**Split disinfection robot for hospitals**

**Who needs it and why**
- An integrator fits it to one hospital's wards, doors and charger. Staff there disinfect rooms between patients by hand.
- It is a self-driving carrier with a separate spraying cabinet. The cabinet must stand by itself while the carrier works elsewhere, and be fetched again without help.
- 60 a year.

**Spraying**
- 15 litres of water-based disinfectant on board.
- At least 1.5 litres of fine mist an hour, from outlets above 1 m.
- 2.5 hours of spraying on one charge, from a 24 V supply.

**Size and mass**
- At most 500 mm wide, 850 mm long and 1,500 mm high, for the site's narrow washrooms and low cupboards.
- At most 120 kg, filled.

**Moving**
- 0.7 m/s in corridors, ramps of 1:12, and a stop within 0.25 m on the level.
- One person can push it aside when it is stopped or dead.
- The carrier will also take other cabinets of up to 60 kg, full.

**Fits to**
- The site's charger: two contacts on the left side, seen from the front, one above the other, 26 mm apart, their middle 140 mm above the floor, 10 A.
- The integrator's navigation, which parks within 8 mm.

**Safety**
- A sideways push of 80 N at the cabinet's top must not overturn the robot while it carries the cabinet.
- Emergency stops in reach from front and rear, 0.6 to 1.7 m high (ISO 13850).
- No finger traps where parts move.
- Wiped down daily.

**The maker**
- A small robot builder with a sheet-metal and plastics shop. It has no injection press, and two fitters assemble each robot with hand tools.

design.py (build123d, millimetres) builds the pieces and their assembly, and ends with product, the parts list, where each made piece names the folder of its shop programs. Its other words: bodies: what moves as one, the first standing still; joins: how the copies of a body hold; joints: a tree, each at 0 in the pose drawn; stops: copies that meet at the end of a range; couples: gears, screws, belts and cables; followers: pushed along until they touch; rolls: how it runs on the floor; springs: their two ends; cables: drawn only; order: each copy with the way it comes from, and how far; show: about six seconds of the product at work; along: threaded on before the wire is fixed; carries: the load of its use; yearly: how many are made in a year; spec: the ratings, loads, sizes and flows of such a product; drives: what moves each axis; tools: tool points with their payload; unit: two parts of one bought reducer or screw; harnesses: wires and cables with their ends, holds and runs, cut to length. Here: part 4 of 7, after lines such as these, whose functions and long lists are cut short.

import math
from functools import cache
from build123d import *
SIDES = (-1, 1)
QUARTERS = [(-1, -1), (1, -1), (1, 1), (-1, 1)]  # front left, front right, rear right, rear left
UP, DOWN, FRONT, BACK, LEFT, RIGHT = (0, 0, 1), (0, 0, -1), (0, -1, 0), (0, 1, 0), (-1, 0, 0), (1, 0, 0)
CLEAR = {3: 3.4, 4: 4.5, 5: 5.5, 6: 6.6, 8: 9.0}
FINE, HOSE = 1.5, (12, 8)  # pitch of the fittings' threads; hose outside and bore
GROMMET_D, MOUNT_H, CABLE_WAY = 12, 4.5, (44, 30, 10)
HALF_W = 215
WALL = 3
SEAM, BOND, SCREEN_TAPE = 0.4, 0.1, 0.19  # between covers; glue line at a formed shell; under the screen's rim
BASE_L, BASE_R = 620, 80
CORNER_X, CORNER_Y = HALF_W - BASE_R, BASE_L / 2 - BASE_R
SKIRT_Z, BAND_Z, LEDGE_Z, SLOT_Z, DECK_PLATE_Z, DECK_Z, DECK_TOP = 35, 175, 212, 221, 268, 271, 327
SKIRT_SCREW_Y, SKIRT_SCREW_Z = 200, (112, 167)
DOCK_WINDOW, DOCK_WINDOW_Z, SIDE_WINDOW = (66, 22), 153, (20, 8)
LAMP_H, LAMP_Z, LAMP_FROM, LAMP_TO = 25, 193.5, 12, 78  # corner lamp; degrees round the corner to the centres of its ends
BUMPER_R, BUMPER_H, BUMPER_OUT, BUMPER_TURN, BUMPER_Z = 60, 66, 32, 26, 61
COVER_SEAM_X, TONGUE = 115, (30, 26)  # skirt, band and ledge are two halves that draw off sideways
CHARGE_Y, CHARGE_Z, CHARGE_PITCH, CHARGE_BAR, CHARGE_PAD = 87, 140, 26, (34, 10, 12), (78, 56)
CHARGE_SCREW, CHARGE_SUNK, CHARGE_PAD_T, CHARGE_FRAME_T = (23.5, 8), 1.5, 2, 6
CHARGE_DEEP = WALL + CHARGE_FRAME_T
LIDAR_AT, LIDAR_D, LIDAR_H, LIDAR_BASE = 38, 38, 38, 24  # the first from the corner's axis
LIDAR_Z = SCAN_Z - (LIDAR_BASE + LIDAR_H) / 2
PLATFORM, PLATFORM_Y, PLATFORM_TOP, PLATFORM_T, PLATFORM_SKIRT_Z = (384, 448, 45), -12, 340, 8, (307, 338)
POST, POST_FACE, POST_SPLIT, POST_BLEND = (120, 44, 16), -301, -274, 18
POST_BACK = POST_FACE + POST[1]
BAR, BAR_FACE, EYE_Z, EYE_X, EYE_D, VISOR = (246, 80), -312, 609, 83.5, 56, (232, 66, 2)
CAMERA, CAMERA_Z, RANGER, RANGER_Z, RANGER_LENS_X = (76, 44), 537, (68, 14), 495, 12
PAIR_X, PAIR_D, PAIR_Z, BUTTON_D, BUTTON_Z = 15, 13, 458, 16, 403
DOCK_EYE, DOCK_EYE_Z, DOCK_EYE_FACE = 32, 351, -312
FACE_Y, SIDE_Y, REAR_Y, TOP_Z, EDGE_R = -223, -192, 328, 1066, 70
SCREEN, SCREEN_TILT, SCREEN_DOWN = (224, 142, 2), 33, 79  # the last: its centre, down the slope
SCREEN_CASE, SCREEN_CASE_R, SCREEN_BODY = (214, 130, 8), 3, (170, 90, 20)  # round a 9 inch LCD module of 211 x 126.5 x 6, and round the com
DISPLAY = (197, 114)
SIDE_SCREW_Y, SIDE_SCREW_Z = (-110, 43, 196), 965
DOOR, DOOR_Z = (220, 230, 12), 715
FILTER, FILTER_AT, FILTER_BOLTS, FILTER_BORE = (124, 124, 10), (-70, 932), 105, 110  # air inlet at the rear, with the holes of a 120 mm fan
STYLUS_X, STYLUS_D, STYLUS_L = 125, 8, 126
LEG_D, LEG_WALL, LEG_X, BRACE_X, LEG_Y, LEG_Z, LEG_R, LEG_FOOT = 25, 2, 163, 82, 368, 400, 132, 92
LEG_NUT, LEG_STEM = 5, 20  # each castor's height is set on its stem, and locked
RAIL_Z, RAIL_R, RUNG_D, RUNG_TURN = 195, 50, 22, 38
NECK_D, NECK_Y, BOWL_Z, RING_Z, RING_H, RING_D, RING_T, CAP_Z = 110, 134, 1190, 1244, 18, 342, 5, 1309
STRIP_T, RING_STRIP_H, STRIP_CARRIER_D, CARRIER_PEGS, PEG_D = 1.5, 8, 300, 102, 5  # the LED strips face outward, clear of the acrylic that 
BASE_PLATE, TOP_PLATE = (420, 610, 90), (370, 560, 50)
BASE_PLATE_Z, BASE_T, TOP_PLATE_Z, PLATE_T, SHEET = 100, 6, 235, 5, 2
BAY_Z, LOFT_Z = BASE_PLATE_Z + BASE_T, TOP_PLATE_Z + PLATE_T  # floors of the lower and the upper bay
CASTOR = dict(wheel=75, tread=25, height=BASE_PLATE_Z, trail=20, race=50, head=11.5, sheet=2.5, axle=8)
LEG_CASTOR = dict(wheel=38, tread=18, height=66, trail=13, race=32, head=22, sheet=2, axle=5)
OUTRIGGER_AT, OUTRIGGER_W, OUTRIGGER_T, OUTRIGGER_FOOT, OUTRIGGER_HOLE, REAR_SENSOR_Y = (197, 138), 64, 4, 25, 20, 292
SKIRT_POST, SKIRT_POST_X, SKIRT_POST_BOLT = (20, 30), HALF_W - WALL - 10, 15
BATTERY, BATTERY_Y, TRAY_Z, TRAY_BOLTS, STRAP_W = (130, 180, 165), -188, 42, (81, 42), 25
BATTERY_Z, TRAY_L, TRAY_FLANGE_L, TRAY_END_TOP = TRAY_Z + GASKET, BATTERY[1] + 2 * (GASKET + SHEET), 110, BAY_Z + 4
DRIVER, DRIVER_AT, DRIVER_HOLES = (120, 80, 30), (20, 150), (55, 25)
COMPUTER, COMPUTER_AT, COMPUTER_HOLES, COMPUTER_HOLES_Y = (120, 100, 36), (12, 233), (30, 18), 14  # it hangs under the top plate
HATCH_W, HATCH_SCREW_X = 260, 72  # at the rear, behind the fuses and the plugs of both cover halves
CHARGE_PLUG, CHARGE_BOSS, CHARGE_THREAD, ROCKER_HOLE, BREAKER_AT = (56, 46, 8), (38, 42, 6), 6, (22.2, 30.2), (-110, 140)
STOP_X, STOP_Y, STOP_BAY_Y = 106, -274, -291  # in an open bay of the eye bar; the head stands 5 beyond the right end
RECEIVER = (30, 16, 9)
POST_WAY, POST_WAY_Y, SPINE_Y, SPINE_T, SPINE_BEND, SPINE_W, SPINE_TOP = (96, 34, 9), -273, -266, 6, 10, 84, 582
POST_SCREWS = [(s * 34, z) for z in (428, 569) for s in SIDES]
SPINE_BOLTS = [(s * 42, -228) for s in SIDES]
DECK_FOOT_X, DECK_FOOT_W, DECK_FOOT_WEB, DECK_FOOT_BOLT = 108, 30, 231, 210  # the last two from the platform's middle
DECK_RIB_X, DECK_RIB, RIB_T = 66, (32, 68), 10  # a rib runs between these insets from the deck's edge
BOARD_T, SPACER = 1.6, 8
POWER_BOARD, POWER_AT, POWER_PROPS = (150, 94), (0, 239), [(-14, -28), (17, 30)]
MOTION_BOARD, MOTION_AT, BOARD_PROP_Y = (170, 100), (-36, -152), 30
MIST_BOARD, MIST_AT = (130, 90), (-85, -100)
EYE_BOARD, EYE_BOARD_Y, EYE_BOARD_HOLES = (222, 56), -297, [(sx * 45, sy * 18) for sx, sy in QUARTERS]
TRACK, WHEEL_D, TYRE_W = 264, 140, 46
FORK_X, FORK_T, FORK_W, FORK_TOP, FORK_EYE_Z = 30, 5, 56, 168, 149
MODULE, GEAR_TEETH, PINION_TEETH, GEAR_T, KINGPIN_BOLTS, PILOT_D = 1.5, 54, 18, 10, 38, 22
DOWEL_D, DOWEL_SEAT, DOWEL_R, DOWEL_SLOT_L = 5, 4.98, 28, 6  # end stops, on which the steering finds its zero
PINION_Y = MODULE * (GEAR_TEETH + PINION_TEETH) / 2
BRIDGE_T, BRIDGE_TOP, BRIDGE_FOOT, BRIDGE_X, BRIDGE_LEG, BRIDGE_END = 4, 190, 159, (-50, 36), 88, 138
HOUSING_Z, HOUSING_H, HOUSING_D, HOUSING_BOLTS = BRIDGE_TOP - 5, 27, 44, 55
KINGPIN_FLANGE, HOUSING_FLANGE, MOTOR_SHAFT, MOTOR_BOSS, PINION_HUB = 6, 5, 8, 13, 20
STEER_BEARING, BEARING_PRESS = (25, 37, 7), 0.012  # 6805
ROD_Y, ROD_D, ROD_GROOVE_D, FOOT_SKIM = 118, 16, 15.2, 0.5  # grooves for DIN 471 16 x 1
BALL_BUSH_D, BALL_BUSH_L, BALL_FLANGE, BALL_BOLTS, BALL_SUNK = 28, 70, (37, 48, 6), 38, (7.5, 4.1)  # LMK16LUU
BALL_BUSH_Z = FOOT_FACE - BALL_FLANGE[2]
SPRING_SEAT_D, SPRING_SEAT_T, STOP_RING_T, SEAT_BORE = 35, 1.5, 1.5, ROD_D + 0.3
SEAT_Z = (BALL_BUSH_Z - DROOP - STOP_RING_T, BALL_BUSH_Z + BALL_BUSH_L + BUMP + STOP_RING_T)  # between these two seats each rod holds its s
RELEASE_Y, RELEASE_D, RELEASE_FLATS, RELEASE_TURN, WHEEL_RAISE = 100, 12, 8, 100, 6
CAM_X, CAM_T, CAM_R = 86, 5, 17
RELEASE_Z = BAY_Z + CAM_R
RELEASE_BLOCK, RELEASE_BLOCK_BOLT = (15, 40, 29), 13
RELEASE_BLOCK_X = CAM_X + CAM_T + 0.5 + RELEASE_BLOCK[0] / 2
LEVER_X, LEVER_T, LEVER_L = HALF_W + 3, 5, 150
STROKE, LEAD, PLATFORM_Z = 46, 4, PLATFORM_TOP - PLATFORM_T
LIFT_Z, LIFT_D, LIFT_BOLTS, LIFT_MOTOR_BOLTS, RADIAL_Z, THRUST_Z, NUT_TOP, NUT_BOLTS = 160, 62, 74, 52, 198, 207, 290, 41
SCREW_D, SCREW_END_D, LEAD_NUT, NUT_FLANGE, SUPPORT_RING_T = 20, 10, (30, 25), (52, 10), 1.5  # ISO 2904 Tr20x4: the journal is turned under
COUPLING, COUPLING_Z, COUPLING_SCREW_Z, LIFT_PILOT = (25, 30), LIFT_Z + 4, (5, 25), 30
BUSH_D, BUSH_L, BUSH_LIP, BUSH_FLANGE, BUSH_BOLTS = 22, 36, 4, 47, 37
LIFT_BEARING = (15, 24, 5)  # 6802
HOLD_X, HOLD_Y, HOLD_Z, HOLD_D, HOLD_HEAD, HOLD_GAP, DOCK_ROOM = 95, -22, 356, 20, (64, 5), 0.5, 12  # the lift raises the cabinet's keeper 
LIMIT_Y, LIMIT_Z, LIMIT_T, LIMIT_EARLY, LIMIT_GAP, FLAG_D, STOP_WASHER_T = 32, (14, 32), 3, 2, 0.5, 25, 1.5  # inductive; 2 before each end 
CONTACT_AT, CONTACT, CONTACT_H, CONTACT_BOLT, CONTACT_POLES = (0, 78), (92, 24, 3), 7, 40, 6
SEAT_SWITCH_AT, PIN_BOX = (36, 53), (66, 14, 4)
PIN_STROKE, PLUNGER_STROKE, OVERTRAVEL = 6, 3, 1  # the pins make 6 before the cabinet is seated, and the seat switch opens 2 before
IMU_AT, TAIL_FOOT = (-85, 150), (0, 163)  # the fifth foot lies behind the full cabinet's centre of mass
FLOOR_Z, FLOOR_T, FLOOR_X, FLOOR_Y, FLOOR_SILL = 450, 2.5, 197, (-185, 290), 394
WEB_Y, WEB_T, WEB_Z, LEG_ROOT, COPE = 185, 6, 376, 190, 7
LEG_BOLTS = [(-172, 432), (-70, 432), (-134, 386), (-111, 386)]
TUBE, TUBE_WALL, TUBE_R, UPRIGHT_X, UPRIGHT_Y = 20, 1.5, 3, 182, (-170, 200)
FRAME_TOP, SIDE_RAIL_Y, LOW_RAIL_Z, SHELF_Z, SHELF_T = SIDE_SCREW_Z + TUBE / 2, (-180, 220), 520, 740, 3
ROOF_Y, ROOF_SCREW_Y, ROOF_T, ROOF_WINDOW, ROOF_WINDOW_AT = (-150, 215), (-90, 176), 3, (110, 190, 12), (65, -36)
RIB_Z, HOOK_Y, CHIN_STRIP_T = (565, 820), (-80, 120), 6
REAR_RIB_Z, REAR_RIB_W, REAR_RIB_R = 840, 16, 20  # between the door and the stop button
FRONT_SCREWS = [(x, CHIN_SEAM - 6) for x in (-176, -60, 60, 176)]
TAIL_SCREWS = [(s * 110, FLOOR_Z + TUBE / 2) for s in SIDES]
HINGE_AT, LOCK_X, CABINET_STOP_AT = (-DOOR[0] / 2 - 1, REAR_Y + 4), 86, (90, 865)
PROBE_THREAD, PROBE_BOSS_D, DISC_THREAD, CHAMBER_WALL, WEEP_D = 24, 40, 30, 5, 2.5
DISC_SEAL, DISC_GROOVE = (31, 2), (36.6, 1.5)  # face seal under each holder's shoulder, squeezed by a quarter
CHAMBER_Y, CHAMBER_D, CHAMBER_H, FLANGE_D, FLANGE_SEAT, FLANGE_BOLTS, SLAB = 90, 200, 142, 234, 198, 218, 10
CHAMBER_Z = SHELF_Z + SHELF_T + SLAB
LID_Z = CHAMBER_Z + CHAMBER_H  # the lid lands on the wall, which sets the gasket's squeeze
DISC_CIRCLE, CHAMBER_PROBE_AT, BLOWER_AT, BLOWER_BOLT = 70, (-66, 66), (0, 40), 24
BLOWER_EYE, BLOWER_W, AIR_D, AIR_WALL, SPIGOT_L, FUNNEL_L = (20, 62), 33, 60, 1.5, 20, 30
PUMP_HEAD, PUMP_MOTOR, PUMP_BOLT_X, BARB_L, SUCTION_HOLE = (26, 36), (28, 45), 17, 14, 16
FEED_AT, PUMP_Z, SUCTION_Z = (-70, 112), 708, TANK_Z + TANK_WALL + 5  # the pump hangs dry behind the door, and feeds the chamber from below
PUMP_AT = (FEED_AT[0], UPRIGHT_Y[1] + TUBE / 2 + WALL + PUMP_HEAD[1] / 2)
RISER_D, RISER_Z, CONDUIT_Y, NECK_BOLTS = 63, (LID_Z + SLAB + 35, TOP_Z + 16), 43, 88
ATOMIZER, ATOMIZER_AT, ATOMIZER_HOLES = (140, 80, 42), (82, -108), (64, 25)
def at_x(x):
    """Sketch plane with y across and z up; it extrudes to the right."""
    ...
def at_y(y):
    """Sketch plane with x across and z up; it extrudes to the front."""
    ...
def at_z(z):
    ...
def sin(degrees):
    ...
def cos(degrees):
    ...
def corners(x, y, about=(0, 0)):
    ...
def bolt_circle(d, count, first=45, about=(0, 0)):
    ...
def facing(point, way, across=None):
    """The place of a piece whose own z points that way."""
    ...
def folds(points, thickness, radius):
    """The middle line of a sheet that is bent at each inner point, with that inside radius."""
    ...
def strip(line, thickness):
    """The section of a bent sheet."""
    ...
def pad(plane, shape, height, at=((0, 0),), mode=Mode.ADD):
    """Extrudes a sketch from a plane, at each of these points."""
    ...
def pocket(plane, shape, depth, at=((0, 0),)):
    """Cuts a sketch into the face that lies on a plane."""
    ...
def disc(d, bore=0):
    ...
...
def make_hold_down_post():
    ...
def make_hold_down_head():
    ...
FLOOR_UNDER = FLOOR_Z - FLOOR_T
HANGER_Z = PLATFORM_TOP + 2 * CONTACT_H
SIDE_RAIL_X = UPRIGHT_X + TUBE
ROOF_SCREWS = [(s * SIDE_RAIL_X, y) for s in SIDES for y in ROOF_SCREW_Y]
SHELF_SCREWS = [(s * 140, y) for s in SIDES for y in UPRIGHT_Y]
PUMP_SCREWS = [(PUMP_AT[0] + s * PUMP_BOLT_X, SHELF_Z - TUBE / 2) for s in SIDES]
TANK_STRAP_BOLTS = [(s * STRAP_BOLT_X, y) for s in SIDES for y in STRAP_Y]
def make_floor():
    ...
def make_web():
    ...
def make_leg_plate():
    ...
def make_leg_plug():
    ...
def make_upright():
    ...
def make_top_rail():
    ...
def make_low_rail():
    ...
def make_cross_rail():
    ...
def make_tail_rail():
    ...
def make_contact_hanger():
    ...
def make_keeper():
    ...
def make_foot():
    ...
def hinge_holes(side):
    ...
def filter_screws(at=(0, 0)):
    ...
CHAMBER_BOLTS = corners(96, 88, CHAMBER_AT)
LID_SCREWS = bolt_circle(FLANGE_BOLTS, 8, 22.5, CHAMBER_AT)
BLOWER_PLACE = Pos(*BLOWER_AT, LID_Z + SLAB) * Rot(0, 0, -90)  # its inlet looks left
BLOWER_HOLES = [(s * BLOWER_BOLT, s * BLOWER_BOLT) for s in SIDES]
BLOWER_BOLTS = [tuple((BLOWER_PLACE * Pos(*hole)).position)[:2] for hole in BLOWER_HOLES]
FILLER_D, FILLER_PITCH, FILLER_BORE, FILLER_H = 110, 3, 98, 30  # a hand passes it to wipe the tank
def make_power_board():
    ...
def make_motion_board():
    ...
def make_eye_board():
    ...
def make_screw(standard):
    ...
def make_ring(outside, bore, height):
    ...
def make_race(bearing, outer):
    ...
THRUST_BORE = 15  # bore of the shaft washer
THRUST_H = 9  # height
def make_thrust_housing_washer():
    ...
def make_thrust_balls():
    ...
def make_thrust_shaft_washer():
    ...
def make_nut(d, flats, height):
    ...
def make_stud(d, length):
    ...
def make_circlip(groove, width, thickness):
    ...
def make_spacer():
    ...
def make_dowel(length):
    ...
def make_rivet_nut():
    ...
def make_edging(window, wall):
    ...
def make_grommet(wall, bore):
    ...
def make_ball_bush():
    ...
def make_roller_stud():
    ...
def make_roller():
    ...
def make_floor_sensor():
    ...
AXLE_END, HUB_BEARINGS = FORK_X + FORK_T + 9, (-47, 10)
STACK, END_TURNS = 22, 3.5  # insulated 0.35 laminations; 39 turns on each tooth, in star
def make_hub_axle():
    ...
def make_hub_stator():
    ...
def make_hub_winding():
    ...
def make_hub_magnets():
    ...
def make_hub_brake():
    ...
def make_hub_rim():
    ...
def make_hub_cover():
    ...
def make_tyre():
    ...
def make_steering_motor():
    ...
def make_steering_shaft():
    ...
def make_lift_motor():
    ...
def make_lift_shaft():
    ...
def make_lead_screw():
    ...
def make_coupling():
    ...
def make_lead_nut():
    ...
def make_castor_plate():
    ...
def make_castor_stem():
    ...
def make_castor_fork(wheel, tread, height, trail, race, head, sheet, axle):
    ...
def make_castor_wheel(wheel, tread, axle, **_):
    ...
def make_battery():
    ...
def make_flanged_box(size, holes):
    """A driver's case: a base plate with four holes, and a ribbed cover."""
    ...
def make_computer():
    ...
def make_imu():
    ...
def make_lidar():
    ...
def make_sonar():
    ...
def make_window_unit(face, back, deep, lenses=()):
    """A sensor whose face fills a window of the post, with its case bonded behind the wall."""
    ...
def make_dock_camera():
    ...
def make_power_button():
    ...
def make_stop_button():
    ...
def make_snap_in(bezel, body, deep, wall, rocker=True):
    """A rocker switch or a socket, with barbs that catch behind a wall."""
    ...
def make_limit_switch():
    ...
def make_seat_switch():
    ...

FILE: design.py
def make_seat_plunger():
    with BuildPart() as plunger:
        spin(solid([(4.5, 2), (4.5, 3), (3.5, 3), (3.5, 2 * CONTACT_H, 1)]))
    return plunger.part


POLES = [(11 * (k - (CONTACT_POLES - 1) / 2), 0) for k in range(CONTACT_POLES)]


def contact_block(box):
    pad(Plane.XY, oblong(*CONTACT), CONTACT_H - 2.5)
    pad(Plane.XY, oblong(*box), -20)
    drill(at_z(CONTACT_H), CLEAR[3], CONTACT_H, [(x, 0) for x, _ in CONTACT_BOLTS])


def make_pad_block():
    with BuildPart() as block:
        contact_block((28, 14, 4))
        pad(Plane.XY, disc(9), CONTACT_H, POLES)
    return block.part


def make_pin_block():
    with BuildPart() as block:
        contact_block(PIN_BOX)
        drill(at_z(CONTACT_H), 4.1, CONTACT_H, POLES)
        pocket(at_z(2), oblong(61.2, 6.2), PIN_STROKE + 2 + OVERTRAVEL)
    return block.part


def make_contact_pins():
    with BuildPart() as pins:
        pad(at_z(-PIN_STROKE), oblong(61, 6), 2)
        pad(at_z(-PIN_STROKE), disc(4), PIN_STROKE + CONTACT_H, POLES)
    return pins.part


def make_light_strip():
    with BuildPart() as leds:  # on the top plate's edge
        pad(Plane.XY, strip(light_line(HALF_W - TOP_PLATE[0] / 2 - STRIP_T, STRIP_T), STRIP_T), PLATE_T)
    return leds.part


def make_corner_lamp():
    with BuildPart() as lamp:
        revolve(Rot(0, 0, 25) * (Plane.XZ * span(BASE_R - WALL - 5, BASE_R - WALL, -8, 8)), Axis.Z, 40)
    return lamp.part


def make_screen():
    with BuildPart() as screen:
        pad(Plane.XY, oblong(*SCREEN[:2], 5), SCREEN[2])
        pad(Plane.XY, oblong(*SCREEN_CASE[:2], SCREEN_CASE_R), -SCREEN_CASE[2])
        pad(Plane.XY, oblong(*SCREEN_BODY[:2], 10), -SCREEN_BODY[2])
        pocket(at_z(SCREEN[2]), oblong(DISPLAY[0] + 3, DISPLAY[1] + 3), 1)
    return screen.part


def make_block(width, length, height):
    with BuildPart() as block:
        pad(Plane.XY, oblong(width, length), height)
    return block.part


def make_stylus():
    with BuildPart() as stylus:
        spin(solid([(1, 0), (STYLUS_D / 2, 12), (STYLUS_D / 2, STYLUS_L, 2)]))
    return stylus.part


def make_hinge_leaf(side):
    """About the pin; the cabinet's leaf has the two outer knuckles and the pin."""
    with BuildPart() as leaf:
        pad(at_z(-90), span(side * 4.5, side * 22, -4, -1), 180)
        for z, long in ((-29.8, 59.6),) if side > 0 else ((-90, 60), (30, 60)):
            pad(at_z(z), disc(7.6) + span(0, side * 5, -3.5, -1), long)
        drill(at_z(30), 4.1, 60) if side > 0 else pad(at_z(-30), disc(4), 60)
        drill(at_y(-4), CLEAR[4], 3, [(x - HINGE_AT[0], z - DOOR_Z) for x, z in hinge_holes(side)])
    return leaf.part


def make_lock_barrel():
    with BuildPart() as barrel:
        pad(Plane.XY, disc(21), 2.5)
        pad(Plane.XY, flatted(16, -7, 7), -9)
        drill(at_z(2.5), 10.1, 12)
    return barrel.part


def make_lock_plug():
    with BuildPart() as plug:
        pad(at_z(-11), oblong(6, 6), 1.9)
        pad(at_z(-9.1), disc(10), 11.7)
        pad(at_z(2.6), disc(14), 2)
        pad(at_z(4.6), oval(14, 4), 8)
        drill(at_z(-1), 4, 10)
    return plug.part


def make_lock_tongue():
    with BuildPart() as tongue:
        pad(at_y(6), strip(folds([(-6, -10.1), (14.5, -10.1), (14.5, -7.1), (32, -7.1)], 2, 0.4), 2), 12)
        pocket(at_z(-9), oblong(6.05, 6.05), 3)
    return tongue.part


def make_elbow(thread, stand, tail=0, reach=22):
    """A push-in elbow: its threaded leg, with a barbed tail or without, points to -z, its socket to +x."""
    with BuildPart() as elbow:
        pad(Plane.XY, disc(12), -thread)
        for z in range(-thread - tail, -thread, 6):
            spin(solid([(HOSE[1] / 2, z), (HOSE[1] / 2 + 0.5, z + 5), (HOSE[1] / 2, z + 5), (HOSE[1] / 2, z + 6)]))
        pad(Plane.XY, hexagon(17), stand + 9)
        pad(at_x(0), disc(16), reach, [(0, stand)])
        drill(at_z(stand + 4.5), 6.5, stand + 4.5 + thread + tail)
        drill(at_x(reach), 7.9, reach, [(0, stand)])
        drill(at_x(reach), 12, 8, [(0, stand)])
    return elbow.part


def make_drain_valve():
    with BuildPart() as valve:
        pad(Plane.XY, disc(12), -10)
        pad(Plane.XY, oblong(26, 26, 5), 18)
        pad(at_x(0), disc(16), 22, [(0, 9)])
        pad(at_y(22), disc(12), 22, [(0, 9)])
        drill(at_x(22), 12, 8, [(0, 9)])
        drill(at_x(22), 8, 22, [(0, 9)])
        drill(at_y(0), 7.9, 22, [(0, 9)])
        drill(at_z(18), 16.1, 16)
    return valve.part


def make_drain_knob():
    with BuildPart() as knob:  # its bore joins inlet and spout after a quarter turn
        pad(at_z(2.1), disc(16), 16.4)
        pad(at_z(18.5), disc(32), 8)
        drill(at_z(27), 7, 9, bolt_circle(36, 8))
        drill(at_x(3), 7, 12, [(0, 9)])
        drill(at_y(0), 6.9, 9, [(0, 9)])
    return knob.part


def make_filler_cap():
    with BuildPart() as cap:
        spin([(0, 0), (FILLER_D / 2, 0), (FILLER_D / 2, -14), (FILLER_D / 2 + 4, -14), (FILLER_D / 2 + 4, 4, 2), (0, 4)])
        drill(at_z(4), 5, 18, bolt_circle(FILLER_D + 11, 24))
    return cap.part


def make_strainer():
    r = FILLER_BORE / 2
    with BuildPart() as strainer:
        spin([(0, -45), (r - 3, -45), (r - 0.5, 0), (r + 3, 0), (r + 3, 1), (r - 1.5, 1), (r - 4, -44), (0, -44)])
        drill(at_z(-44), 5, 1, [(0, 0)] + [hole for k in (1, 2, 3) for hole in bolt_circle(25 * k, 6 * k)])
    return strainer.part


def make_level_probe(length):
    with BuildPart() as probe:
        pad(Plane.XY, hexagon(30), 8)
        pad(Plane.XY, disc(PROBE_THREAD), -SLAB)
        pad(Plane.XY, disc(8), -length)
        for z in (-45, 4 - length):
            pad(at_z(z), disc(21), 18)
    return probe.part


def make_transducer():
    with BuildPart() as holder:
        pad(Plane.XY, disc(DISC_THREAD), SLAB)
        pad(Plane.XY, disc(40), -22)
        pocket(Plane.XY, disc(DISC_GROOVE[0], DISC_SEAL[0]), DISC_GROOVE[1])
        with Locations((0, 0, -13)), PolarLocations(18, 16):
            Box(8, 3, 18, mode=Mode.SUBTRACT)
        drill(at_z(SLAB), 25, 3)
    return holder.part


def make_pump():
    wide, half, foot = PUMP_HEAD[0], PUMP_HEAD[1] / 2, SHELF_Z - TUBE / 2 - PUMP_Z
    with BuildPart() as pump:
        pad(at_x(-wide / 2), oblong(2 * half, 2 * half, 4), wide)
        pad(at_x(-wide / 2), disc(PUMP_MOTOR[0]), -PUMP_MOTOR[1])
        pad(Plane.XY, oblong(16, 15, 2), -half, [(9 - wide / 2 - PUMP_MOTOR[1], 0)])
        pad(at_y(-half), span(-PUMP_BOLT_X - 7, PUMP_BOLT_X + 7, 9, foot + 8, 3), WALL)
        drill(at_y(-half - WALL), CLEAR[4], WALL, [(s * PUMP_BOLT_X, foot) for s in SIDES])
        for port in (Plane.XZ, -Plane.XY):
            pad(port.offset(half), disc(HOSE[1] + 0.4), BARB_L)
        drill(at_y(-half - BARB_L), 5.4, half + BARB_L)
        drill(at_z(4), 5.6, half + BARB_L + 4)
    return pump.part


def make_blower():
    eye, half = [BLOWER_EYE], BLOWER_W / 2
    with BuildPart() as blower:
        pad(Plane.XY, oblong(62, 2 * BLOWER_BOLT + 12, 4), WALL)
        pad(Plane.XY, oblong(56, BLOWER_W), BLOWER_EYE[1])
        pad(at_y(half), disc(96), BLOWER_W, eye)
        pad(at_y(-half), disc(AIR_D), SPIGOT_L, eye)
        drill(at_y(WALL - half), 90, 27, eye)
        pocket(at_z(BLOWER_EYE[1]), oblong(50, 27), BLOWER_EYE[1])
        drill(at_y(-half - SPIGOT_L), AIR_D - 4, SPIGOT_L + WALL, eye)
        pad(at_y(half - WALL), disc(36), 22, eye)
        pad(at_y(half - WALL), disc(4), 22, bolt_circle(72, 18, about=BLOWER_EYE))
        drill(at_z(WALL), CLEAR[4], WALL, BLOWER_HOLES)
    return blower.part


AIR_ENDS = [BLOWER_PLACE * facing((BLOWER_EYE[0], -BLOWER_W / 2 - 3, BLOWER_EYE[1]), FRONT, LEFT), facing((FILTER_AT[0], REAR_Y - WALL - FUNNEL_L - 3, FILTER_AT[1]), FRONT, LEFT)]


def make_air_hose():
    first, last = AIR_ENDS
    with BuildPart() as hose:
        with BuildLine() as way:
            FilletPolyline(first.position, (first * Pos(0, 0, 82)).position, (last * Pos(0, 0, 26)).position, last.position, radius=55)
        sweep(Plane(first) * disc(AIR_D + 2 * AIR_WALL, AIR_D), way.line)
    return hose.part


def make_hose_clip(d, width):
    with BuildPart() as clip:
        pad(Plane.XY, disc(d + 1.4) + span(-width / 2, width / 2, -d / 2 - 0.7 * width, 0) - disc(d), width)
    return clip.part


def make_filter_grille():
    side, _, high = FILTER
    with BuildPart() as grille:  # its front unclips for a new mat
        pad(Plane.XY, oblong(side, side, 6), high)
        drill(at_z(high - 2), FILTER_BORE + 6, high - 2)
        for v in range(-48, 49, 8):
            pocket(at_z(high), oval(round(2 * math.sqrt((FILTER_BORE / 2) ** 2 - v**2)), 5), 2, [(0, v)])
        drill(at_z(high), CLEAR[4], high, filter_screws())
    return grille.part


# ---------------------------------------------------------------- places and screws

MODULES = [Pos(s * TRACK / 2, 0) * Rot(0, 0, 90 - 90 * s) for s in (1, -1)]  # right, left
HUBS = [module * facing((0, 0, WHEEL_D / 2), LEFT, BACK) for module in MODULES]
STEER_BEARINGS = [module * Pos(0, 0, z) for module in MODULES for z in (HOUSING_Z, HOUSING_Z + HOUSING_H - STEER_BEARING[2])]
ENDS = [Rot(0, 0, 0), Rot(0, 0, 180)]  # front, rear
CASTOR_PLACES = [Pos(x, y, BASE_PLATE_Z) * Rot(0, 0, -90) for x, y in CASTORS]
LEG_CASTOR_PLACES = [Pos(x, y, LEG_FOOT) * Rot(0, 0, turn) for (x, y), turn in zip(corners(LEG_X, LEG_Y), (-125, -100, -90, -90))]
BUMPERS = [facing((sx * CORNER_X, sy * CORNER_Y, BUMPER_Z), (0, 0, sx * sy), (sx * cos(BUMPER_TURN), sy * sin(BUMPER_TURN), 0)) for sx, sy in QUARTERS]
CHARGE_PLACE = facing((-HALF_W, CHARGE_Y, CHARGE_Z), LEFT, FRONT)
CHARGE_BARS = [CHARGE_PLACE * Pos(0, s * CHARGE_PITCH / 2, -CHARGE_DEEP - 0.5) for s in (1, -1)]
STOPS = [facing((STOP_X, STOP_Y, EYE_Z), RIGHT, UP), facing((CABINET_STOP_AT[0], REAR_Y, CABINET_STOP_AT[1]), BACK)]
LOCK_PLACE = facing((LOCK_X, REAR_Y, DOOR_Z), BACK, RIGHT)
FILTER_PLACE = facing((FILTER_AT[0], REAR_Y, FILTER_AT[1]), BACK, LEFT)
RECEIVERS = [facing((0, WALL - BASE_L / 2, DOCK_WINDOW_Z), BACK, UP), facing((WALL - HALF_W, 0, LAMP_Z), RIGHT, BACK)]  # behind the front and the side window
SKIRT_POSTS = [Pos(sx * SKIRT_POST_X, sy * (SKIRT_SCREW_Y - SKIRT_POST_BOLT / 2), BAY_Z) * Rot(0, 0, 90 - 90 * sy) for sx, sy in QUARTERS]
SKIRT_POSTS += [Pos(s * (HATCH_SCREW_X + SKIRT_POST_BOLT / 2), HATCH_POST_Y, BAY_Z) * Rot(0, 0, 90 * s) for s in SIDES]
BATTERY_PADS = [Pos(0, BATTERY_Y, BATTERY_Z + BATTERY[2]), *(Pos(0, BATTERY_Y + y, TRAY_Z) for y in (-60, 0, 60)),
                *(facing((0, BATTERY_Y + s * (TRAY_L / 2 - SHEET), z), (0, -s, 0), RIGHT) for s, z in ((1, TRAY_Z + 22), (1, TRAY_END_TOP - 15), (-1, BAY_Z + 20)))]
TONGUES = [facing((-s * COVER_SEAM_X, s * (BASE_L / 2 - WALL), z), (0, -s, 0), RIGHT) for s, z in ((-1, DOCK_WINDOW_Z), (1, LAMP_Z))]
ROLLERS = [place * facing((0, sx * sy * OUTRIGGER_HOLE, ROLLER_Z), RIGHT, BACK) for place, (sx, sy) in zip(OUTRIGGERS, QUARTERS)]
FLOOR_SENSORS = [place * Pos(0, -sx * sy * OUTRIGGER_HOLE) for place, (sx, sy) in zip(OUTRIGGERS, [*QUARTERS, (1, 1)])]
ROD_ENDS = [facing((x, y, z), way, (0, y, 0)) for z, way in zip(SEAT_Z, (DOWN, UP)) for x, y in SPRING_RODS]  # four lower, four upper
RELEASE = facing((0, RELEASE_Y, RELEASE_Z), RIGHT, BACK)
LIMITS = [bracket * facing((0, LIMIT_Y, z), BACK) for bracket, z in zip(LIMIT_BRACKETS, LIMIT_Z)]  # lift down, lift up
SET_SCREWS = [module * facing((9, PINION_Y, TEETH_Z + PINION_SCREW_Z), RIGHT) for module in MODULES]
SET_SCREWS += [facing((0, d / 2 + 5, COUPLING_Z + z), BACK) for d, z in zip((MOTOR_SHAFT, SCREW_END_D), COUPLING_SCREW_Z)]
PUMP_PLACE = Pos(*PUMP_AT, PUMP_Z)
PUMP_PORTS = [PUMP_PLACE * facing((0, 0, 0), way, across) * Pos(0, 0, PUMP_HEAD[1] / 2 + 1) for way, across in ((DOWN, RIGHT), (FRONT, RIGHT))]  # inlet, outlet
SUCTION_L, FEED_L = round(PUMP_PORTS[0].position.Z - SUCTION_Z), round(PUMP_PORTS[1].position.Y - FEED_AT[1] - 14)
BOARD_PROPS = [Pos(MOTION_AT[0], MOTION_AT[1] + s * BOARD_PROP_Y, LOFT_Z + SPACER) for s in SIDES] + [Pos(POWER_AT[0] + x, POWER_AT[1] + y, BAY_Z + SPACER) for x, y in POWER_PROPS]
STYLUS_PLACE = SCREEN_PLANE.location * Pos(STYLUS_X, -8)
HEAD = Pos(0, NECK_Y)
SHELF_TOP = SHELF_Z + SHELF_T
BOARDS = {"power": (POWER_BOARD, POWER_AT, BAY_Z), "motion": (MOTION_BOARD, MOTION_AT, LOFT_Z), "mist": (MIST_BOARD, MIST_AT, SHELF_TOP)}

TIE_MOUNTS = {  # what each sticks to, its place with x along the cable, and the bundle's diameter
    "platform": ("Platform-1", facing((-40, 112, PLATFORM_Z), DOWN, RIGHT), 7.2),
    "floor": ("Floor-1", facing((-60, 135, FLOOR_UNDER), DOWN, RIGHT), 7.2),
    "discs": ("Shelf-1", facing((22, -20, SHELF_Z), DOWN, RIGHT), 5.4),
    "tank": ("Shelf-1", facing((-66, -2, SHELF_Z), DOWN, BACK), 3.6),
    "front": ("Front rib-2", facing((-60, -196, RIB_Z[1] + RIB_T / 2), UP, BACK), 2.4),
    "roof": ("Roof-1", facing((-60, 183, TOP_Z - WALL - ROOF_T), DOWN, RIGHT), 2),
    "trunk": ("Top plate-1", facing((-80, 197, LOFT_Z), UP, RIGHT), 9.6),
    **{f"pump {k}": ("Shelf-1", facing((-110, y, SHELF_Z), DOWN, BACK), 3.6) for k, y in ((1, 65), (2, 165))},
    **{f"keel {k}": ("Base plate-1", facing((36, y, BASE_PLATE_Z), DOWN, BACK), 2.4) for k, y in ((1, 205), (2, 115), (3, -25))},
    **{f"beam {k}": ("Base plate-1", facing((-10, s * 72, BASE_PLATE_Z), DOWN, RIGHT), 3.3) for k, s in enumerate(SIDES, 1)},
    **{f"outrigger {k}": ("Base plate-1", facing((x, y, BASE_PLATE_Z), DOWN, RIGHT), 3.3) for k, (x, y) in enumerate(corners(125, 98), 1)},
}


def on_front(x, y, z):
    return facing((x, y, z), FRONT, RIGHT)


def castor_hub(wheel, height, trail, **_):
    return facing((-trail, 0, wheel / 2 - height), BACK)


def on_sill(at, across=FRONT):
    return facing((-FLOOR_X, *at), LEFT, across)


def above(z, points):
    return [Pos(x, y, z) for x, y in points]


def below(z, points):
    return [facing((x, y, z), DOWN) for x, y in points]


def from_front(y, points):
    return [facing((x, y, z), FRONT) for x, z in points]


def from_rear(y, points):
    return [facing((x, y, z), BACK) for x, z in points]


def from_side(side, points):
    return [facing((side * HALF_W, y, z), (side, 0, 0)) for y, z in points]


def each(what, frames, standard, places):
    return {f"{what} {k}": (standard, [frame * place for place in places]) for k, frame in enumerate(frames, 1)}


# All screws are stainless. Those in metal threads get threadlocker, those through the chamber's lid thread sealant.
SCREWS = {
    "castors": ("ISO7380 M6x10", below(BASE_PLATE_Z - CASTOR["sheet"], CASTOR_BOLTS)),
    "pillars": ("ISO7380 M6x16", below(BASE_PLATE_Z, PILLARS + SKIRT_POST_BOLTS)),
    "spring rods": ("ISO7380 M6x16", below(BASE_PLATE_Z, SPRING_RODS)),
    "top plate": ("ISO7380 M6x16", above(LOFT_Z, PILLARS + SPRING_RODS)),
    "battery tray": ("ISO7380 M5x8", below(BASE_PLATE_Z - SHEET, corners(*TRAY_BOLTS, (0, BATTERY_Y)))),
    "battery strap": ("ISO7380 M5x8", above(BAY_Z + SHEET, STRAP_BOLTS)),
    "battery gate": ("ISO7380 M5x8", above(BAY_Z + SHEET, GATE_BOLTS)),
    "outriggers": ("ISO7380 M5x10", below(BASE_PLATE_Z - OUTRIGGER_T, OUTRIGGER_BOLTS)),
    **each("floor sensor", FLOOR_SENSORS, "ISO7380 M3x8", [facing((-OUTRIGGER_T, y, z), LEFT) for y, z in FLOOR_SENSOR_HOLES]),
    "release": ("ISO7380 M5x35", above(BAY_Z + RELEASE_BLOCK[2], RELEASE_BOLTS)),
    "release lever": ("ISO7380 M5x12", [RELEASE * Pos(0, 0, LEVER_X + LEVER_T + 1)]),
    "driver": ("ISO7380 M4x8", above(BAY_Z + WALL, corners(*DRIVER_HOLES, DRIVER_AT))),
    "computer": ("ISO7380 M4x12", above(LOFT_Z, COMPUTER_BOLTS)),
    "hold-down posts": ("ISO7380 M6x16", below(TOP_PLATE_Z, HOLD_DOWNS)),
    "hold-down heads": ("ISO10642 M6x20", above(HOLD_Z + HOLD_HEAD[1], HOLD_DOWNS)),
    **{f"{name} board": ("ISO7380 M3x6", above(z + SPACER + BOARD_T, board_holes(size, at))) for name, (size, at, z) in BOARDS.items()},
    **each("housing", MODULES, "ISO7380 M4x10", above(BRIDGE_TOP + HOUSING_FLANGE, bolt_circle(HOUSING_BOLTS, 4))),
    **each("bushes", MODULES, "ISO4762 M4x6", below(BALL_BUSH_Z + BALL_SUNK[1], BALL_SCREWS)),
    "lift bushes": ("ISO7380 M4x8", above(LOFT_Z + BUSH_LIP, bush_screws(GUIDES))),
    **each("guard", MODULES, "TAPPING 4.2x13", above(BRIDGE_TOP, GUARD_SCREWS)),
    **each("steering motor", MODULES, "ISO7380 M4x10", below(BRIDGE_TOP - BRIDGE_T, STEER_BOLTS)),
    **each("fork", MODULES, "ISO7380 M5x20", below(FORK_TOP - FORK_T, bolt_circle(KINGPIN_BOLTS, 4))),
    "skirt left": ("ISO7380 M4x10", from_side(-1, [(s * SKIRT_SCREW_Y, z) for s in SIDES for z in SKIRT_SCREW_Z])),
    "skirt right": ("ISO7380 M4x10", from_side(1, [(s * SKIRT_SCREW_Y, z) for s in SIDES for z in SKIRT_SCREW_Z])),
    "hatch": ("ISO7380 M4x10", from_rear(BASE_L / 2, HATCH_SCREWS)),
    "charge pad": ("TAPPING 2.9x9.5", [CHARGE_PLACE * place for place in above(CHARGE_PAD_T - CHARGE_SUNK, corners(*CHARGE_SCREW))]),
    "charge leads": ("ISO7380 M4x6", [bar * facing((0, 0, -1), DOWN) for bar in CHARGE_BARS]),
    "lift motor": ("ISO7380 M4x12", below(LIFT_Z - 4, bolt_circle(LIFT_MOTOR_BOLTS, 4))),
    "lift": ("ISO7380 M5x10", above(LOFT_Z + HOUSING_FLANGE, bolt_circle(LIFT_BOLTS, 4))),
    **each("limit bracket", LIMIT_BRACKETS, "ISO7380 M4x8", above(LIMIT_T, LIMIT_HOLES)),
    "inertial unit": ("ISO7380 M3x8", above(LOFT_Z + WALL, IMU_BOLTS)),
    **each("lidar", LIDAR_SEATS, "ISO7380 M3x8", below(LIDAR_Z - WALL, LIDAR_HOLES)),
    "lidar seats": ("ISO7380 M4x10", above(LOFT_Z + 4, LIDAR_BOLTS)),
    "spine": ("ISO7380 M5x12", above(LOFT_Z + SPINE_T, SPINE_BOLTS)),
    "deck cover": ("TAPPING 4.2x13", below(DECK_PLATE_Z, DECK_RIB_SCREWS)),
    "deck": ("ISO7380 M5x10", above(LOFT_Z + WALL, DECK_FOOT_BOLTS)),
    "eye board": ("TAPPING 2.9x9.5", from_rear(EYE_BOARD_Y + BOARD_T, [(u, EYE_Z + v) for u, v in EYE_BOARD_HOLES])),
    "post": ("TAPPING 4.2x22", from_rear(POST_BACK, POST_SCREWS)),
    "guide rods": ("ISO7380 M6x20", above(PLATFORM_TOP, GUIDES)),
    "guide stops": ("ISO7380 M6x12", below(GUIDE_Z - STOP_WASHER_T, GUIDES)),
    "lead nut": ("ISO10642 M5x60", above(PLATFORM_TOP, bolt_circle(NUT_BOLTS, 4))),
    "deck contacts": ("ISO7380 M3x12", above(PLATFORM_TOP + CONTACT_H - 2.5, CONTACT_BOLTS)),

    "cabinet contacts": ("ISO7380 M3x12", below(HANGER_Z - CONTACT_H + 2.5, CONTACT_BOLTS)),
    **each("legs", ENDS, "ISO7380 M6x12", from_front(-LEG_ROOT, LEG_BOLTS)),
    "feet": ("ISO7380 M8x20", above(FLOOR_Z, FEET)),
    "pump": ("ISO7380 M4x16", from_rear(UPRIGHT_Y[1] + TUBE / 2 + WALL, PUMP_SCREWS)),
    "tank straps": ("ISO7380 M4x12", above(FLOOR_Z + SHEET, TANK_STRAP_BOLTS)),
    "shelf": ("ISO7380 M4x16", above(SHELF_TOP, SHELF_SCREWS)),
    "chamber": ("ISO7380 M5x16", above(CHAMBER_Z, CHAMBER_BOLTS)),
    "chamber lid": ("ISO7380 M5x25", above(LID_Z + SLAB, LID_SCREWS)),
    "blower": ("ISO7380 M4x16", above(LID_Z + SLAB + WALL, BLOWER_BOLTS)),
    "atomizer driver": ("ISO7380 M4x8", above(SHELF_TOP + WALL, corners(*ATOMIZER_HOLES, ATOMIZER_AT))),
    "neck": ("TAPPING 4.2x16", below(TOP_Z - WALL - ROOF_T, bolt_circle(NECK_BOLTS, 4, about=(0, NECK_Y)))),
    "roof": ("ISO7380 M4x16", above(FRAME_TOP + ROOF_T, ROOF_SCREWS)),
    "tail": ("ISO7380 M4x16", from_rear(REAR_Y, TAIL_SCREWS)),
    "filter": ("TAPPING 4.2x22", from_rear(REAR_Y + FILTER[2], filter_screws(FILTER_AT))),
    "hinge": ("ISO7380 M4x12", from_rear(REAR_Y + WALL, hinge_holes(-1) + hinge_holes(1))),
    "lock": ("ISO7380 M4x8", [LOCK_PLACE * facing((0, 0, -11.1), DOWN)]),
    "front panel": ("TAPPING 2.9x9.5", from_front(FACE_Y, FRONT_SCREWS)),
    "front": ("TAPPING 4.2x32", from_rear(UPRIGHT_Y[0] + TUBE / 2, [(s * UPRIGHT_X, z) for s in SIDES for z in RIB_Z])),
    "rear rib": ("TAPPING 4.2x32", from_front(UPRIGHT_Y[1] - TUBE / 2, [(s * UPRIGHT_X, REAR_RIB_Z) for s in SIDES])),
    "left panel": ("ISO7380 M4x16", from_side(-1, [(y, SIDE_SCREW_Z) for y in SIDE_SCREW_Y])),
    "right panel": ("ISO7380 M4x16", from_side(1, [(y, SIDE_SCREW_Z) for y in SIDE_SCREW_Y])),
}
RIVET_NUTS = [(hosts[k % len(hosts)], place * Pos(0, 0, -cover)) for what, cover, hosts in (
    ("shelf", SHELF_T, ["Cross rail-1", "Cross rail-2"]), ("roof", ROOF_T, ["Top rail-1"] * 2 + ["Top rail-2"] * 2), ("tank straps", SHEET, ["Floor-1"]),
    ("pump", WALL, ["Cross rail-2"]), ("tail", WALL, ["Tail rail-1"]), ("left panel", WALL, ["Top rail-1"]), ("right panel", WALL, ["Top rail-2"])) for k, place in enumerate(SCREWS[what][1])]


def screws(standard):
    return [place * make_screw(standard) for kind, places in SCREWS.values() if kind == standard for place in places]


def copies(piece, places, then=Location()):
    return [place * then * piece for place in places]


if __name__ == "__main__":
    assembly = Compound(children=[
        Pos(0, 0, BASE_PLATE_Z) * make_base_plate(),  # Base plate-1
        Pos(0, 0, TOP_PLATE_Z) * make_top_plate(),  # Top plate-1
        Pos(*HAND_WAY_AT, TOP_PLATE_Z) * make_edging(HAND_WAY, PLATE_T),  # Long edging-1
        *copies(make_edging(CABLE_WAY, PLATE_T), above(TOP_PLATE_Z, LOFT_WAYS)),  # Short edging
        *copies(make_pillar(), above(BAY_Z, PILLARS)),  # Pillar
        *copies(make_skirt_post(), SKIRT_POSTS),  # Skirt post
        *copies(make_castor_plate(), CASTOR_PLACES),  # Castor plate
        *copies(make_castor_fork(**CASTOR), CASTOR_PLACES),  # Castor fork
        *copies(make_castor_wheel(**CASTOR), CASTOR_PLACES, castor_hub(**CASTOR)),  # Castor wheel
        *copies(make_outrigger(), OUTRIGGERS),  # Outrigger
        *copies(make_roller_stud(), ROLLERS),  # Roller stud
        *copies(make_roller(), ROLLERS),  # Roller
        *copies(make_nut(8, 13, 9.2), ROLLERS, facing((0, 0, -OUTRIGGER_T), DOWN)),  # Roller nut
        *copies(make_floor_sensor(), FLOOR_SENSORS),  # Floor sensor
        Pos(*BASE_WAY, BASE_PLATE_Z) * make_grommet(BASE_T, 9.4),  # Base grommet-1
        Pos(0, BATTERY_Y) * make_battery_tray(),  # Battery tray-1
        on_front(0, BATTERY_Y + TRAY_L / 2, 0) * make_tray_end(),  # Tray end-1
        make_battery_gate(),  # Battery gate-1
        Pos(0, BATTERY_Y, BATTERY_Z) * make_battery(),  # Battery-1
        Pos(0, BATTERY_Y) * make_battery_strap(),  # Battery strap-1
        *copies(make_battery_pad(), BATTERY_PADS),  # Battery pad
        Pos(*DRIVER_AT, BAY_Z) * make_flanged_box(DRIVER, DRIVER_HOLES),  # Wheel driver-1
        facing((*COMPUTER_AT, TOP_PLATE_Z), DOWN, LEFT) * make_computer(),  # Computer-1
        *copies(make_spacer(), [place for size, at, z in BOARDS.values() for place in above(z, board_holes(size, at))]),  # Spacer
        *copies(make_stud(16, SPACER), BOARD_PROPS),  # Board support
        Pos(*POWER_AT, BAY_Z + SPACER) * make_power_board(),  # Power board-1
        Pos(*MOTION_AT, LOFT_Z + SPACER) * make_motion_board(),  # Motion board-1
        Pos(*IMU_AT, LOFT_Z) * make_imu(),  # Inertial unit-1
        *copies(make_bridge(), MODULES),  # Bridge
        *copies(make_ball_bush(), [module * place for module in MODULES for place in above(BALL_BUSH_Z, BRIDGE_BUSHES)]),  # Ball bush
        *copies(make_spring_rod(), above(BAY_Z, SPRING_RODS)),  # Spring rod
        *copies(make_spring(), above(BRIDGE_FOOT, SPRING_RODS)),  # Spring
        *copies(make_spring_seat(), ROD_ENDS),  # Spring seat
        *copies(make_stop_ring(), ROD_ENDS, Pos(0, 0, -STOP_RING_T)),  # Stop ring
        *copies(make_circlip(ROD_GROOVE_D, 2.2, 1), ROD_ENDS, Pos(0, 0, SPRING_SEAT_T)),  # Rod circlip
        Pos(0, RELEASE_Y, RELEASE_Z) * make_release_shaft(),  # Release shaft-1
        *copies(make_release_cam(), [RELEASE * Pos(0, 0, x) for x in (CAM_X, -CAM_X - CAM_T)]),  # Release cam
        *copies(make_release_block(), [Pos(s * RELEASE_BLOCK_X, RELEASE_Y, BAY_Z) for s in (1, -1)]),  # Release block
        RELEASE * Pos(0, 0, LEVER_X) * make_release_lever(),  # Release lever-1
        RELEASE * Pos(0, 0, LEVER_X + LEVER_T) * make_ring(15, 5.3, 1),  # Lever washer-1
        *copies(make_steering_housing(), MODULES, Pos(0, 0, HOUSING_Z)),  # Steering housing
        *copies(make_race(STEER_BEARING, False), STEER_BEARINGS),  # Steering bearing inner
        *copies(make_race(STEER_BEARING, True), STEER_BEARINGS),  # Steering bearing outer
        *copies(make_kingpin(), MODULES, Pos(0, 0, FORK_TOP + GEAR_T)),  # Kingpin
        *copies(make_circlip(KINGPIN_GROOVE[0], 2.4, 1.2), MODULES, Pos(0, 0, HOUSING_Z + HOUSING_H)),  # Kingpin circlip
        *copies(make_steering_gear(), MODULES, Pos(0, 0, FORK_TOP)),  # Steering gear
        *copies(make_dowel(12), MODULES, Pos(DOWEL_R, 0, TEETH_Z)),  # Gear dowel
        *copies(make_dowel(16), [module * place for module in MODULES for place in below(BRIDGE_TOP + HOUSING_FLANGE, STOP_DOWELS)]),  # Stop dowel
        *copies(make_gear_guard(), MODULES),  # Gear guard
        *copies(make_pinion(), MODULES, Pos(0, PINION_Y, TEETH_Z) * Rot(0, 0, 90)),  # Pinion
        *copies(make_stud(4, 6), SET_SCREWS),  # Set screw
        *copies(make_steering_motor(), MODULES, Pos(0, PINION_Y, BRIDGE_TOP)),  # Steering motor
        *copies(make_steering_shaft(), MODULES, Pos(0, PINION_Y, BRIDGE_TOP)),  # Steering motor shaft
        *copies(make_fork(), MODULES),  # Fork
        *copies(make_grommet(FORK_T, 6.4), MODULES, facing((-FORK_X, 0, FORK_EYE_Z), LEFT)),  # Fork grommet
        *copies(make_hub_axle(), HUBS),  # Hub axle
        *copies(make_hub_stator(), HUBS),  # Hub stator
        *copies(make_hub_winding(), HUBS),  # Hub winding
        *copies(make_ring(80, 56, 1.6), HUBS, Pos(0, 0, STACK / 2 + END_TURNS)),  # Hub encoder
        *copies(make_ring(32, 15.1, 9), [hub * Pos(0, 0, z) for hub in HUBS for z in HUB_BEARINGS]),  # Hub bearing
        *copies(make_hub_brake(), HUBS),  # Hub brake
        *copies(make_ring(90, 48, 3), HUBS, Pos(0, 0, -34.2)),  # Hub brake disc
        *copies(make_hub_magnets(), HUBS),  # Hub magnets
        *copies(make_hub_rim(), HUBS),  # Hub rim
        *copies(make_hub_cover(), HUBS),  # Hub cover
        *copies(make_tyre(), HUBS),  # Tyre
        *copies(make_nut(14, 21, 7), HUBS, Pos(0, 0, FORK_X + FORK_T)),  # Axle nut
        make_skirt(),  # Skirt-1
        make_band(),  # Band-1
        make_right_skirt(),  # Right skirt-1
        make_right_band(),  # Right band-1
        *copies(make_seam_tongue(), TONGUES),  # Seam tongue
        *copies(make_corner_lens(), LAMPS),  # Corner lens
        *copies(make_corner_lamp(), LAMPS),  # Corner lamp
        *copies(make_bumper(), BUMPERS),  # Bumper
        *copies(make_bumper_switch(), BUMPERS),  # Bumper switch
        on_front(0, WALL - BASE_L / 2, DOCK_WINDOW_Z) * make_dock_window(),  # Dock window-1
        RECEIVERS[1] * Pos(0, 0, -WALL) * make_side_window(),  # Side window-1
        *copies(make_block(*RECEIVER), RECEIVERS),  # Dock receiver
        on_front(0, BASE_L / 2, 0) * make_hatch(),  # Hatch-1
        CHARGE_PLACE * make_charge_pad(),  # Charge pad-1
        CHARGE_PLACE * Pos(0, 0, -CHARGE_DEEP) * make_charge_frame(),  # Charge frame-1
        *copies(make_charge_contact(), CHARGE_BARS),  # Charge contact
        *copies(make_stop_button(), STOPS),  # Stop button
        *copies(make_nut(16, 19, 4), [*STOPS, LOCK_PLACE, on_front(0, POST_FACE, BUTTON_Z)], Pos(0, 0, -WALL - 4)),  # Panel nut
        facing((BREAKER_AT[0], BASE_L / 2, BREAKER_AT[1]), BACK, LEFT) * make_snap_in((25, 33), (22, 30), 16, WALL),  # Main switch-1
        *copies(make_ledge(), ENDS, Pos(0, 0, LEDGE_Z)),  # Ledge
        *copies(make_light_band(), ENDS, Pos(0, 0, SLOT_Z + BOND)),  # Light band
        *copies(make_light_strip(), ENDS, Pos(0, 0, TOP_PLATE_Z)),  # Light strip
        *copies(make_lidar_seat(), LIDAR_SEATS),  # Lidar seat
        *copies(make_lidar(), LIDAR_SEATS, Pos(LIDAR_AT, LIDAR_AT, LIDAR_Z)),  # Lidar
        Pos(0, 0, LIFT_Z) * make_lift_housing(),  # Lift housing-1
        Pos(0, 0, RADIAL_Z) * make_race(LIFT_BEARING, False),  # Lift bearing inner-1
        Pos(0, 0, RADIAL_Z) * make_race(LIFT_BEARING, True),  # Lift bearing outer-1
        Pos(0, 0, THRUST_Z) * make_thrust_housing_washer(),  # Thrust bearing seat-1
        Pos(0, 0, THRUST_Z) * make_thrust_balls(),  # Thrust bearing balls-1
        Pos(0, 0, THRUST_Z) * make_thrust_shaft_washer(),  # Thrust bearing runner-1
        make_lead_screw(),  # Lead screw-1
        Pos(0, 0, THRUST_Z + THRUST_H) * make_ring(21, THRUST_BORE + 0.1, SUPPORT_RING_T),  # Support ring-1
        Pos(0, 0, COUPLING_Z) * make_coupling(),  # Coupling-1
        Pos(0, 0, NUT_TOP) * make_lead_nut(),  # Lead nut-1
        Pos(0, 0, RADIAL_Z - 1) * make_circlip(14.3, 1.8, 1),  # Lift circlip-1
        Pos(0, 0, LIFT_Z) * make_lift_motor(),  # Lift motor-1
        Pos(0, 0, LIFT_Z) * make_lift_shaft(),  # Lift motor shaft-1
        Pos(0, 0, NUT_TOP) * make_nut_tube(),  # Nut tube-1
        *copies(make_limit_bracket(), LIMIT_BRACKETS),  # Limit bracket
        *copies(make_limit_switch(), LIMITS),  # Limit switch
        *copies(make_bush(), above(LOFT_Z, GUIDES)),  # Bush
        *copies(make_guide_rod(), above(GUIDE_Z, GUIDES)),  # Guide rod
        *copies(make_ring(FLAG_D, 6.4, STOP_WASHER_T), below(GUIDE_Z, GUIDES)),  # Stop washer
        Pos(0, 0, PLATFORM_Z) * make_platform(),  # Platform-1
        make_platform_skirt(),  # Platform skirt-1
        *copies(make_locating_pin(), above(PLATFORM_TOP, FEET[::2])),  # Locating pin
        Pos(*CONTACT_AT, PLATFORM_TOP) * make_pin_block(),  # Deck contacts-1
        Pos(*CONTACT_AT, PLATFORM_TOP) * make_contact_pins(),  # Contact pins-1
        Pos(*SEAT_SWITCH_AT, PLATFORM_TOP) * make_seat_switch(),  # Seat switch-1
        Pos(*SEAT_SWITCH_AT, PLATFORM_TOP) * make_seat_plunger(),  # Seat plunger-1
        *copies(make_hold_down_post(), above(LOFT_Z, HOLD_DOWNS)),  # Hold down post
        *copies(make_hold_down_head(), above(HOLD_Z, HOLD_DOWNS)),  # Hold down head
        Pos(0, 0, DECK_PLATE_Z) * make_deck_plate(),  # Deck plate-1
        *copies(make_deck_foot(), [Pos(sx * DECK_FOOT_X, PLATFORM_Y) * Rot(0, 0, 90 - 90 * sy) for sx, sy in QUARTERS]),  # Deck foot
        make_deck_cover(),  # Deck cover-1
        make_deck_liner(),  # Deck liner-1
        *copies(make_deck_rib(), [facing((sx * DECK_RIB_X - sy * RIB_T / 2, sy * CORNER_Y, DECK_Z), (sy, 0, 0), (0, sy, 0)) for sx, sy in QUARTERS]),  # Deck rib
        *copies(make_sonar(), [plane.location for plane in SONARS]),  # Sonar
        make_spine(),  # Spine-1
        make_post_front(),  # Post front-1
        make_post_back(),  # Post back-1
        on_front(0, BAR_FACE + VISOR[2], EYE_Z) * make_visor(),  # Visor-1
        *copies(make_eye_lens(), from_front(BAR_FACE + VISOR[2], [(s * EYE_X, EYE_Z) for s in SIDES])),  # Eye lens
        on_front(0, EYE_BOARD_Y + BOARD_T, EYE_Z) * make_eye_board(),  # Eye board-1
        on_front(0, POST_FACE + WALL, CAMERA_Z) * make_window_unit(oval(*CAMERA), (82, 48), 12),  # Depth camera-1
        on_front(0, POST_FACE + WALL, RANGER_Z) * make_window_unit(oval(*RANGER), (74, 20), 10, [(s * RANGER_LENS_X, 0) for s in SIDES]),  # Range bar-1
        on_front(0, POST_FACE + WALL, PAIR_Z) * make_window_unit([Pos(s * PAIR_X, 0) * disc(PAIR_D).face() for s in SIDES], (52, 22), 10),  # Sonar pair-1
        on_front(0, POST_FACE, BUTTON_Z) * make_power_button(),  # Start button-1
        on_front(0, DOCK_EYE_FACE, DOCK_EYE_Z) * make_dock_camera(),  # Docking camera-1
        make_floor(),  # Floor-1
        *copies(make_web(), ENDS, on_front(0, WEB_T - WEB_Y, 0)),  # Web
        *copies(make_upright(), [Pos(s * UPRIGHT_X, y) for y in UPRIGHT_Y for s in SIDES]),  # Upright
        *copies(make_top_rail(), [Pos(s * SIDE_RAIL_X, 0, SIDE_SCREW_Z) for s in SIDES]),  # Top rail
        *copies(make_low_rail(), [Pos(s * SIDE_RAIL_X, 0, LOW_RAIL_Z) for s in SIDES]),  # Low rail
        *copies(make_cross_rail(), [Pos(0, y, SHELF_Z - TUBE / 2) for y in UPRIGHT_Y]),  # Cross rail
        Pos(0, REAR_Y - WALL - TUBE / 2, FLOOR_Z + TUBE / 2) * make_tail_rail(),  # Tail rail-1
        Pos(*CONTACT_AT) * make_contact_hanger(),  # Contact hanger-1
        make_keeper(),  # Keeper-1
        facing((*CONTACT_AT, HANGER_Z), DOWN, RIGHT) * make_pad_block(),  # Cabinet contacts-1
        *copies(make_foot(), above(PLATFORM_TOP, [*FEET, TAIL_FOOT])),  # Foot
        Pos(*TAIL_FOOT, FLOOR_UNDER) * make_stud(8, 16),  # Weld stud-1
        *copies(make_rivet_nut(), [place for _, place in RIVET_NUTS]),  # Rivet nut
        *copies(make_nut(3, 5.5, 3.9), above(HANGER_Z + SHEET, CONTACT_BOLTS)),  # Contact nut
        *copies(make_leg_plate(), ENDS, on_front(0, -WEB_Y, 0)),  # Leg plate
        *copies(make_leg(), ENDS, Pos(-LEG_X, 0)),  # Leg
        *copies(make_leg_brace(), ENDS, Pos(-BRACE_X, 0)),  # Leg brace
        *copies(make_leg_rail(), ENDS, Pos(0, -LEG_Y)),  # Leg rail
        *copies(make_leg_rung(), ENDS, Pos(-(LEG_X + BRACE_X) / 2, *RUNG_AT) * Rot(-RUNG_TURN, 0, 0)),  # Leg rung
        *copies(make_leg_plug(), LEG_CASTOR_PLACES, Pos(0, 0, LEG_NUT)),  # Leg plug
        *copies(make_nut(10, 16, LEG_NUT), LEG_CASTOR_PLACES),  # Leg nut
        *copies(make_castor_stem(), LEG_CASTOR_PLACES),  # Leg castor stem
        *copies(make_castor_fork(**LEG_CASTOR), LEG_CASTOR_PLACES),  # Leg castor fork
        *copies(make_castor_wheel(**LEG_CASTOR), LEG_CASTOR_PLACES, castor_hub(**LEG_CASTOR)),  # Leg castor wheel
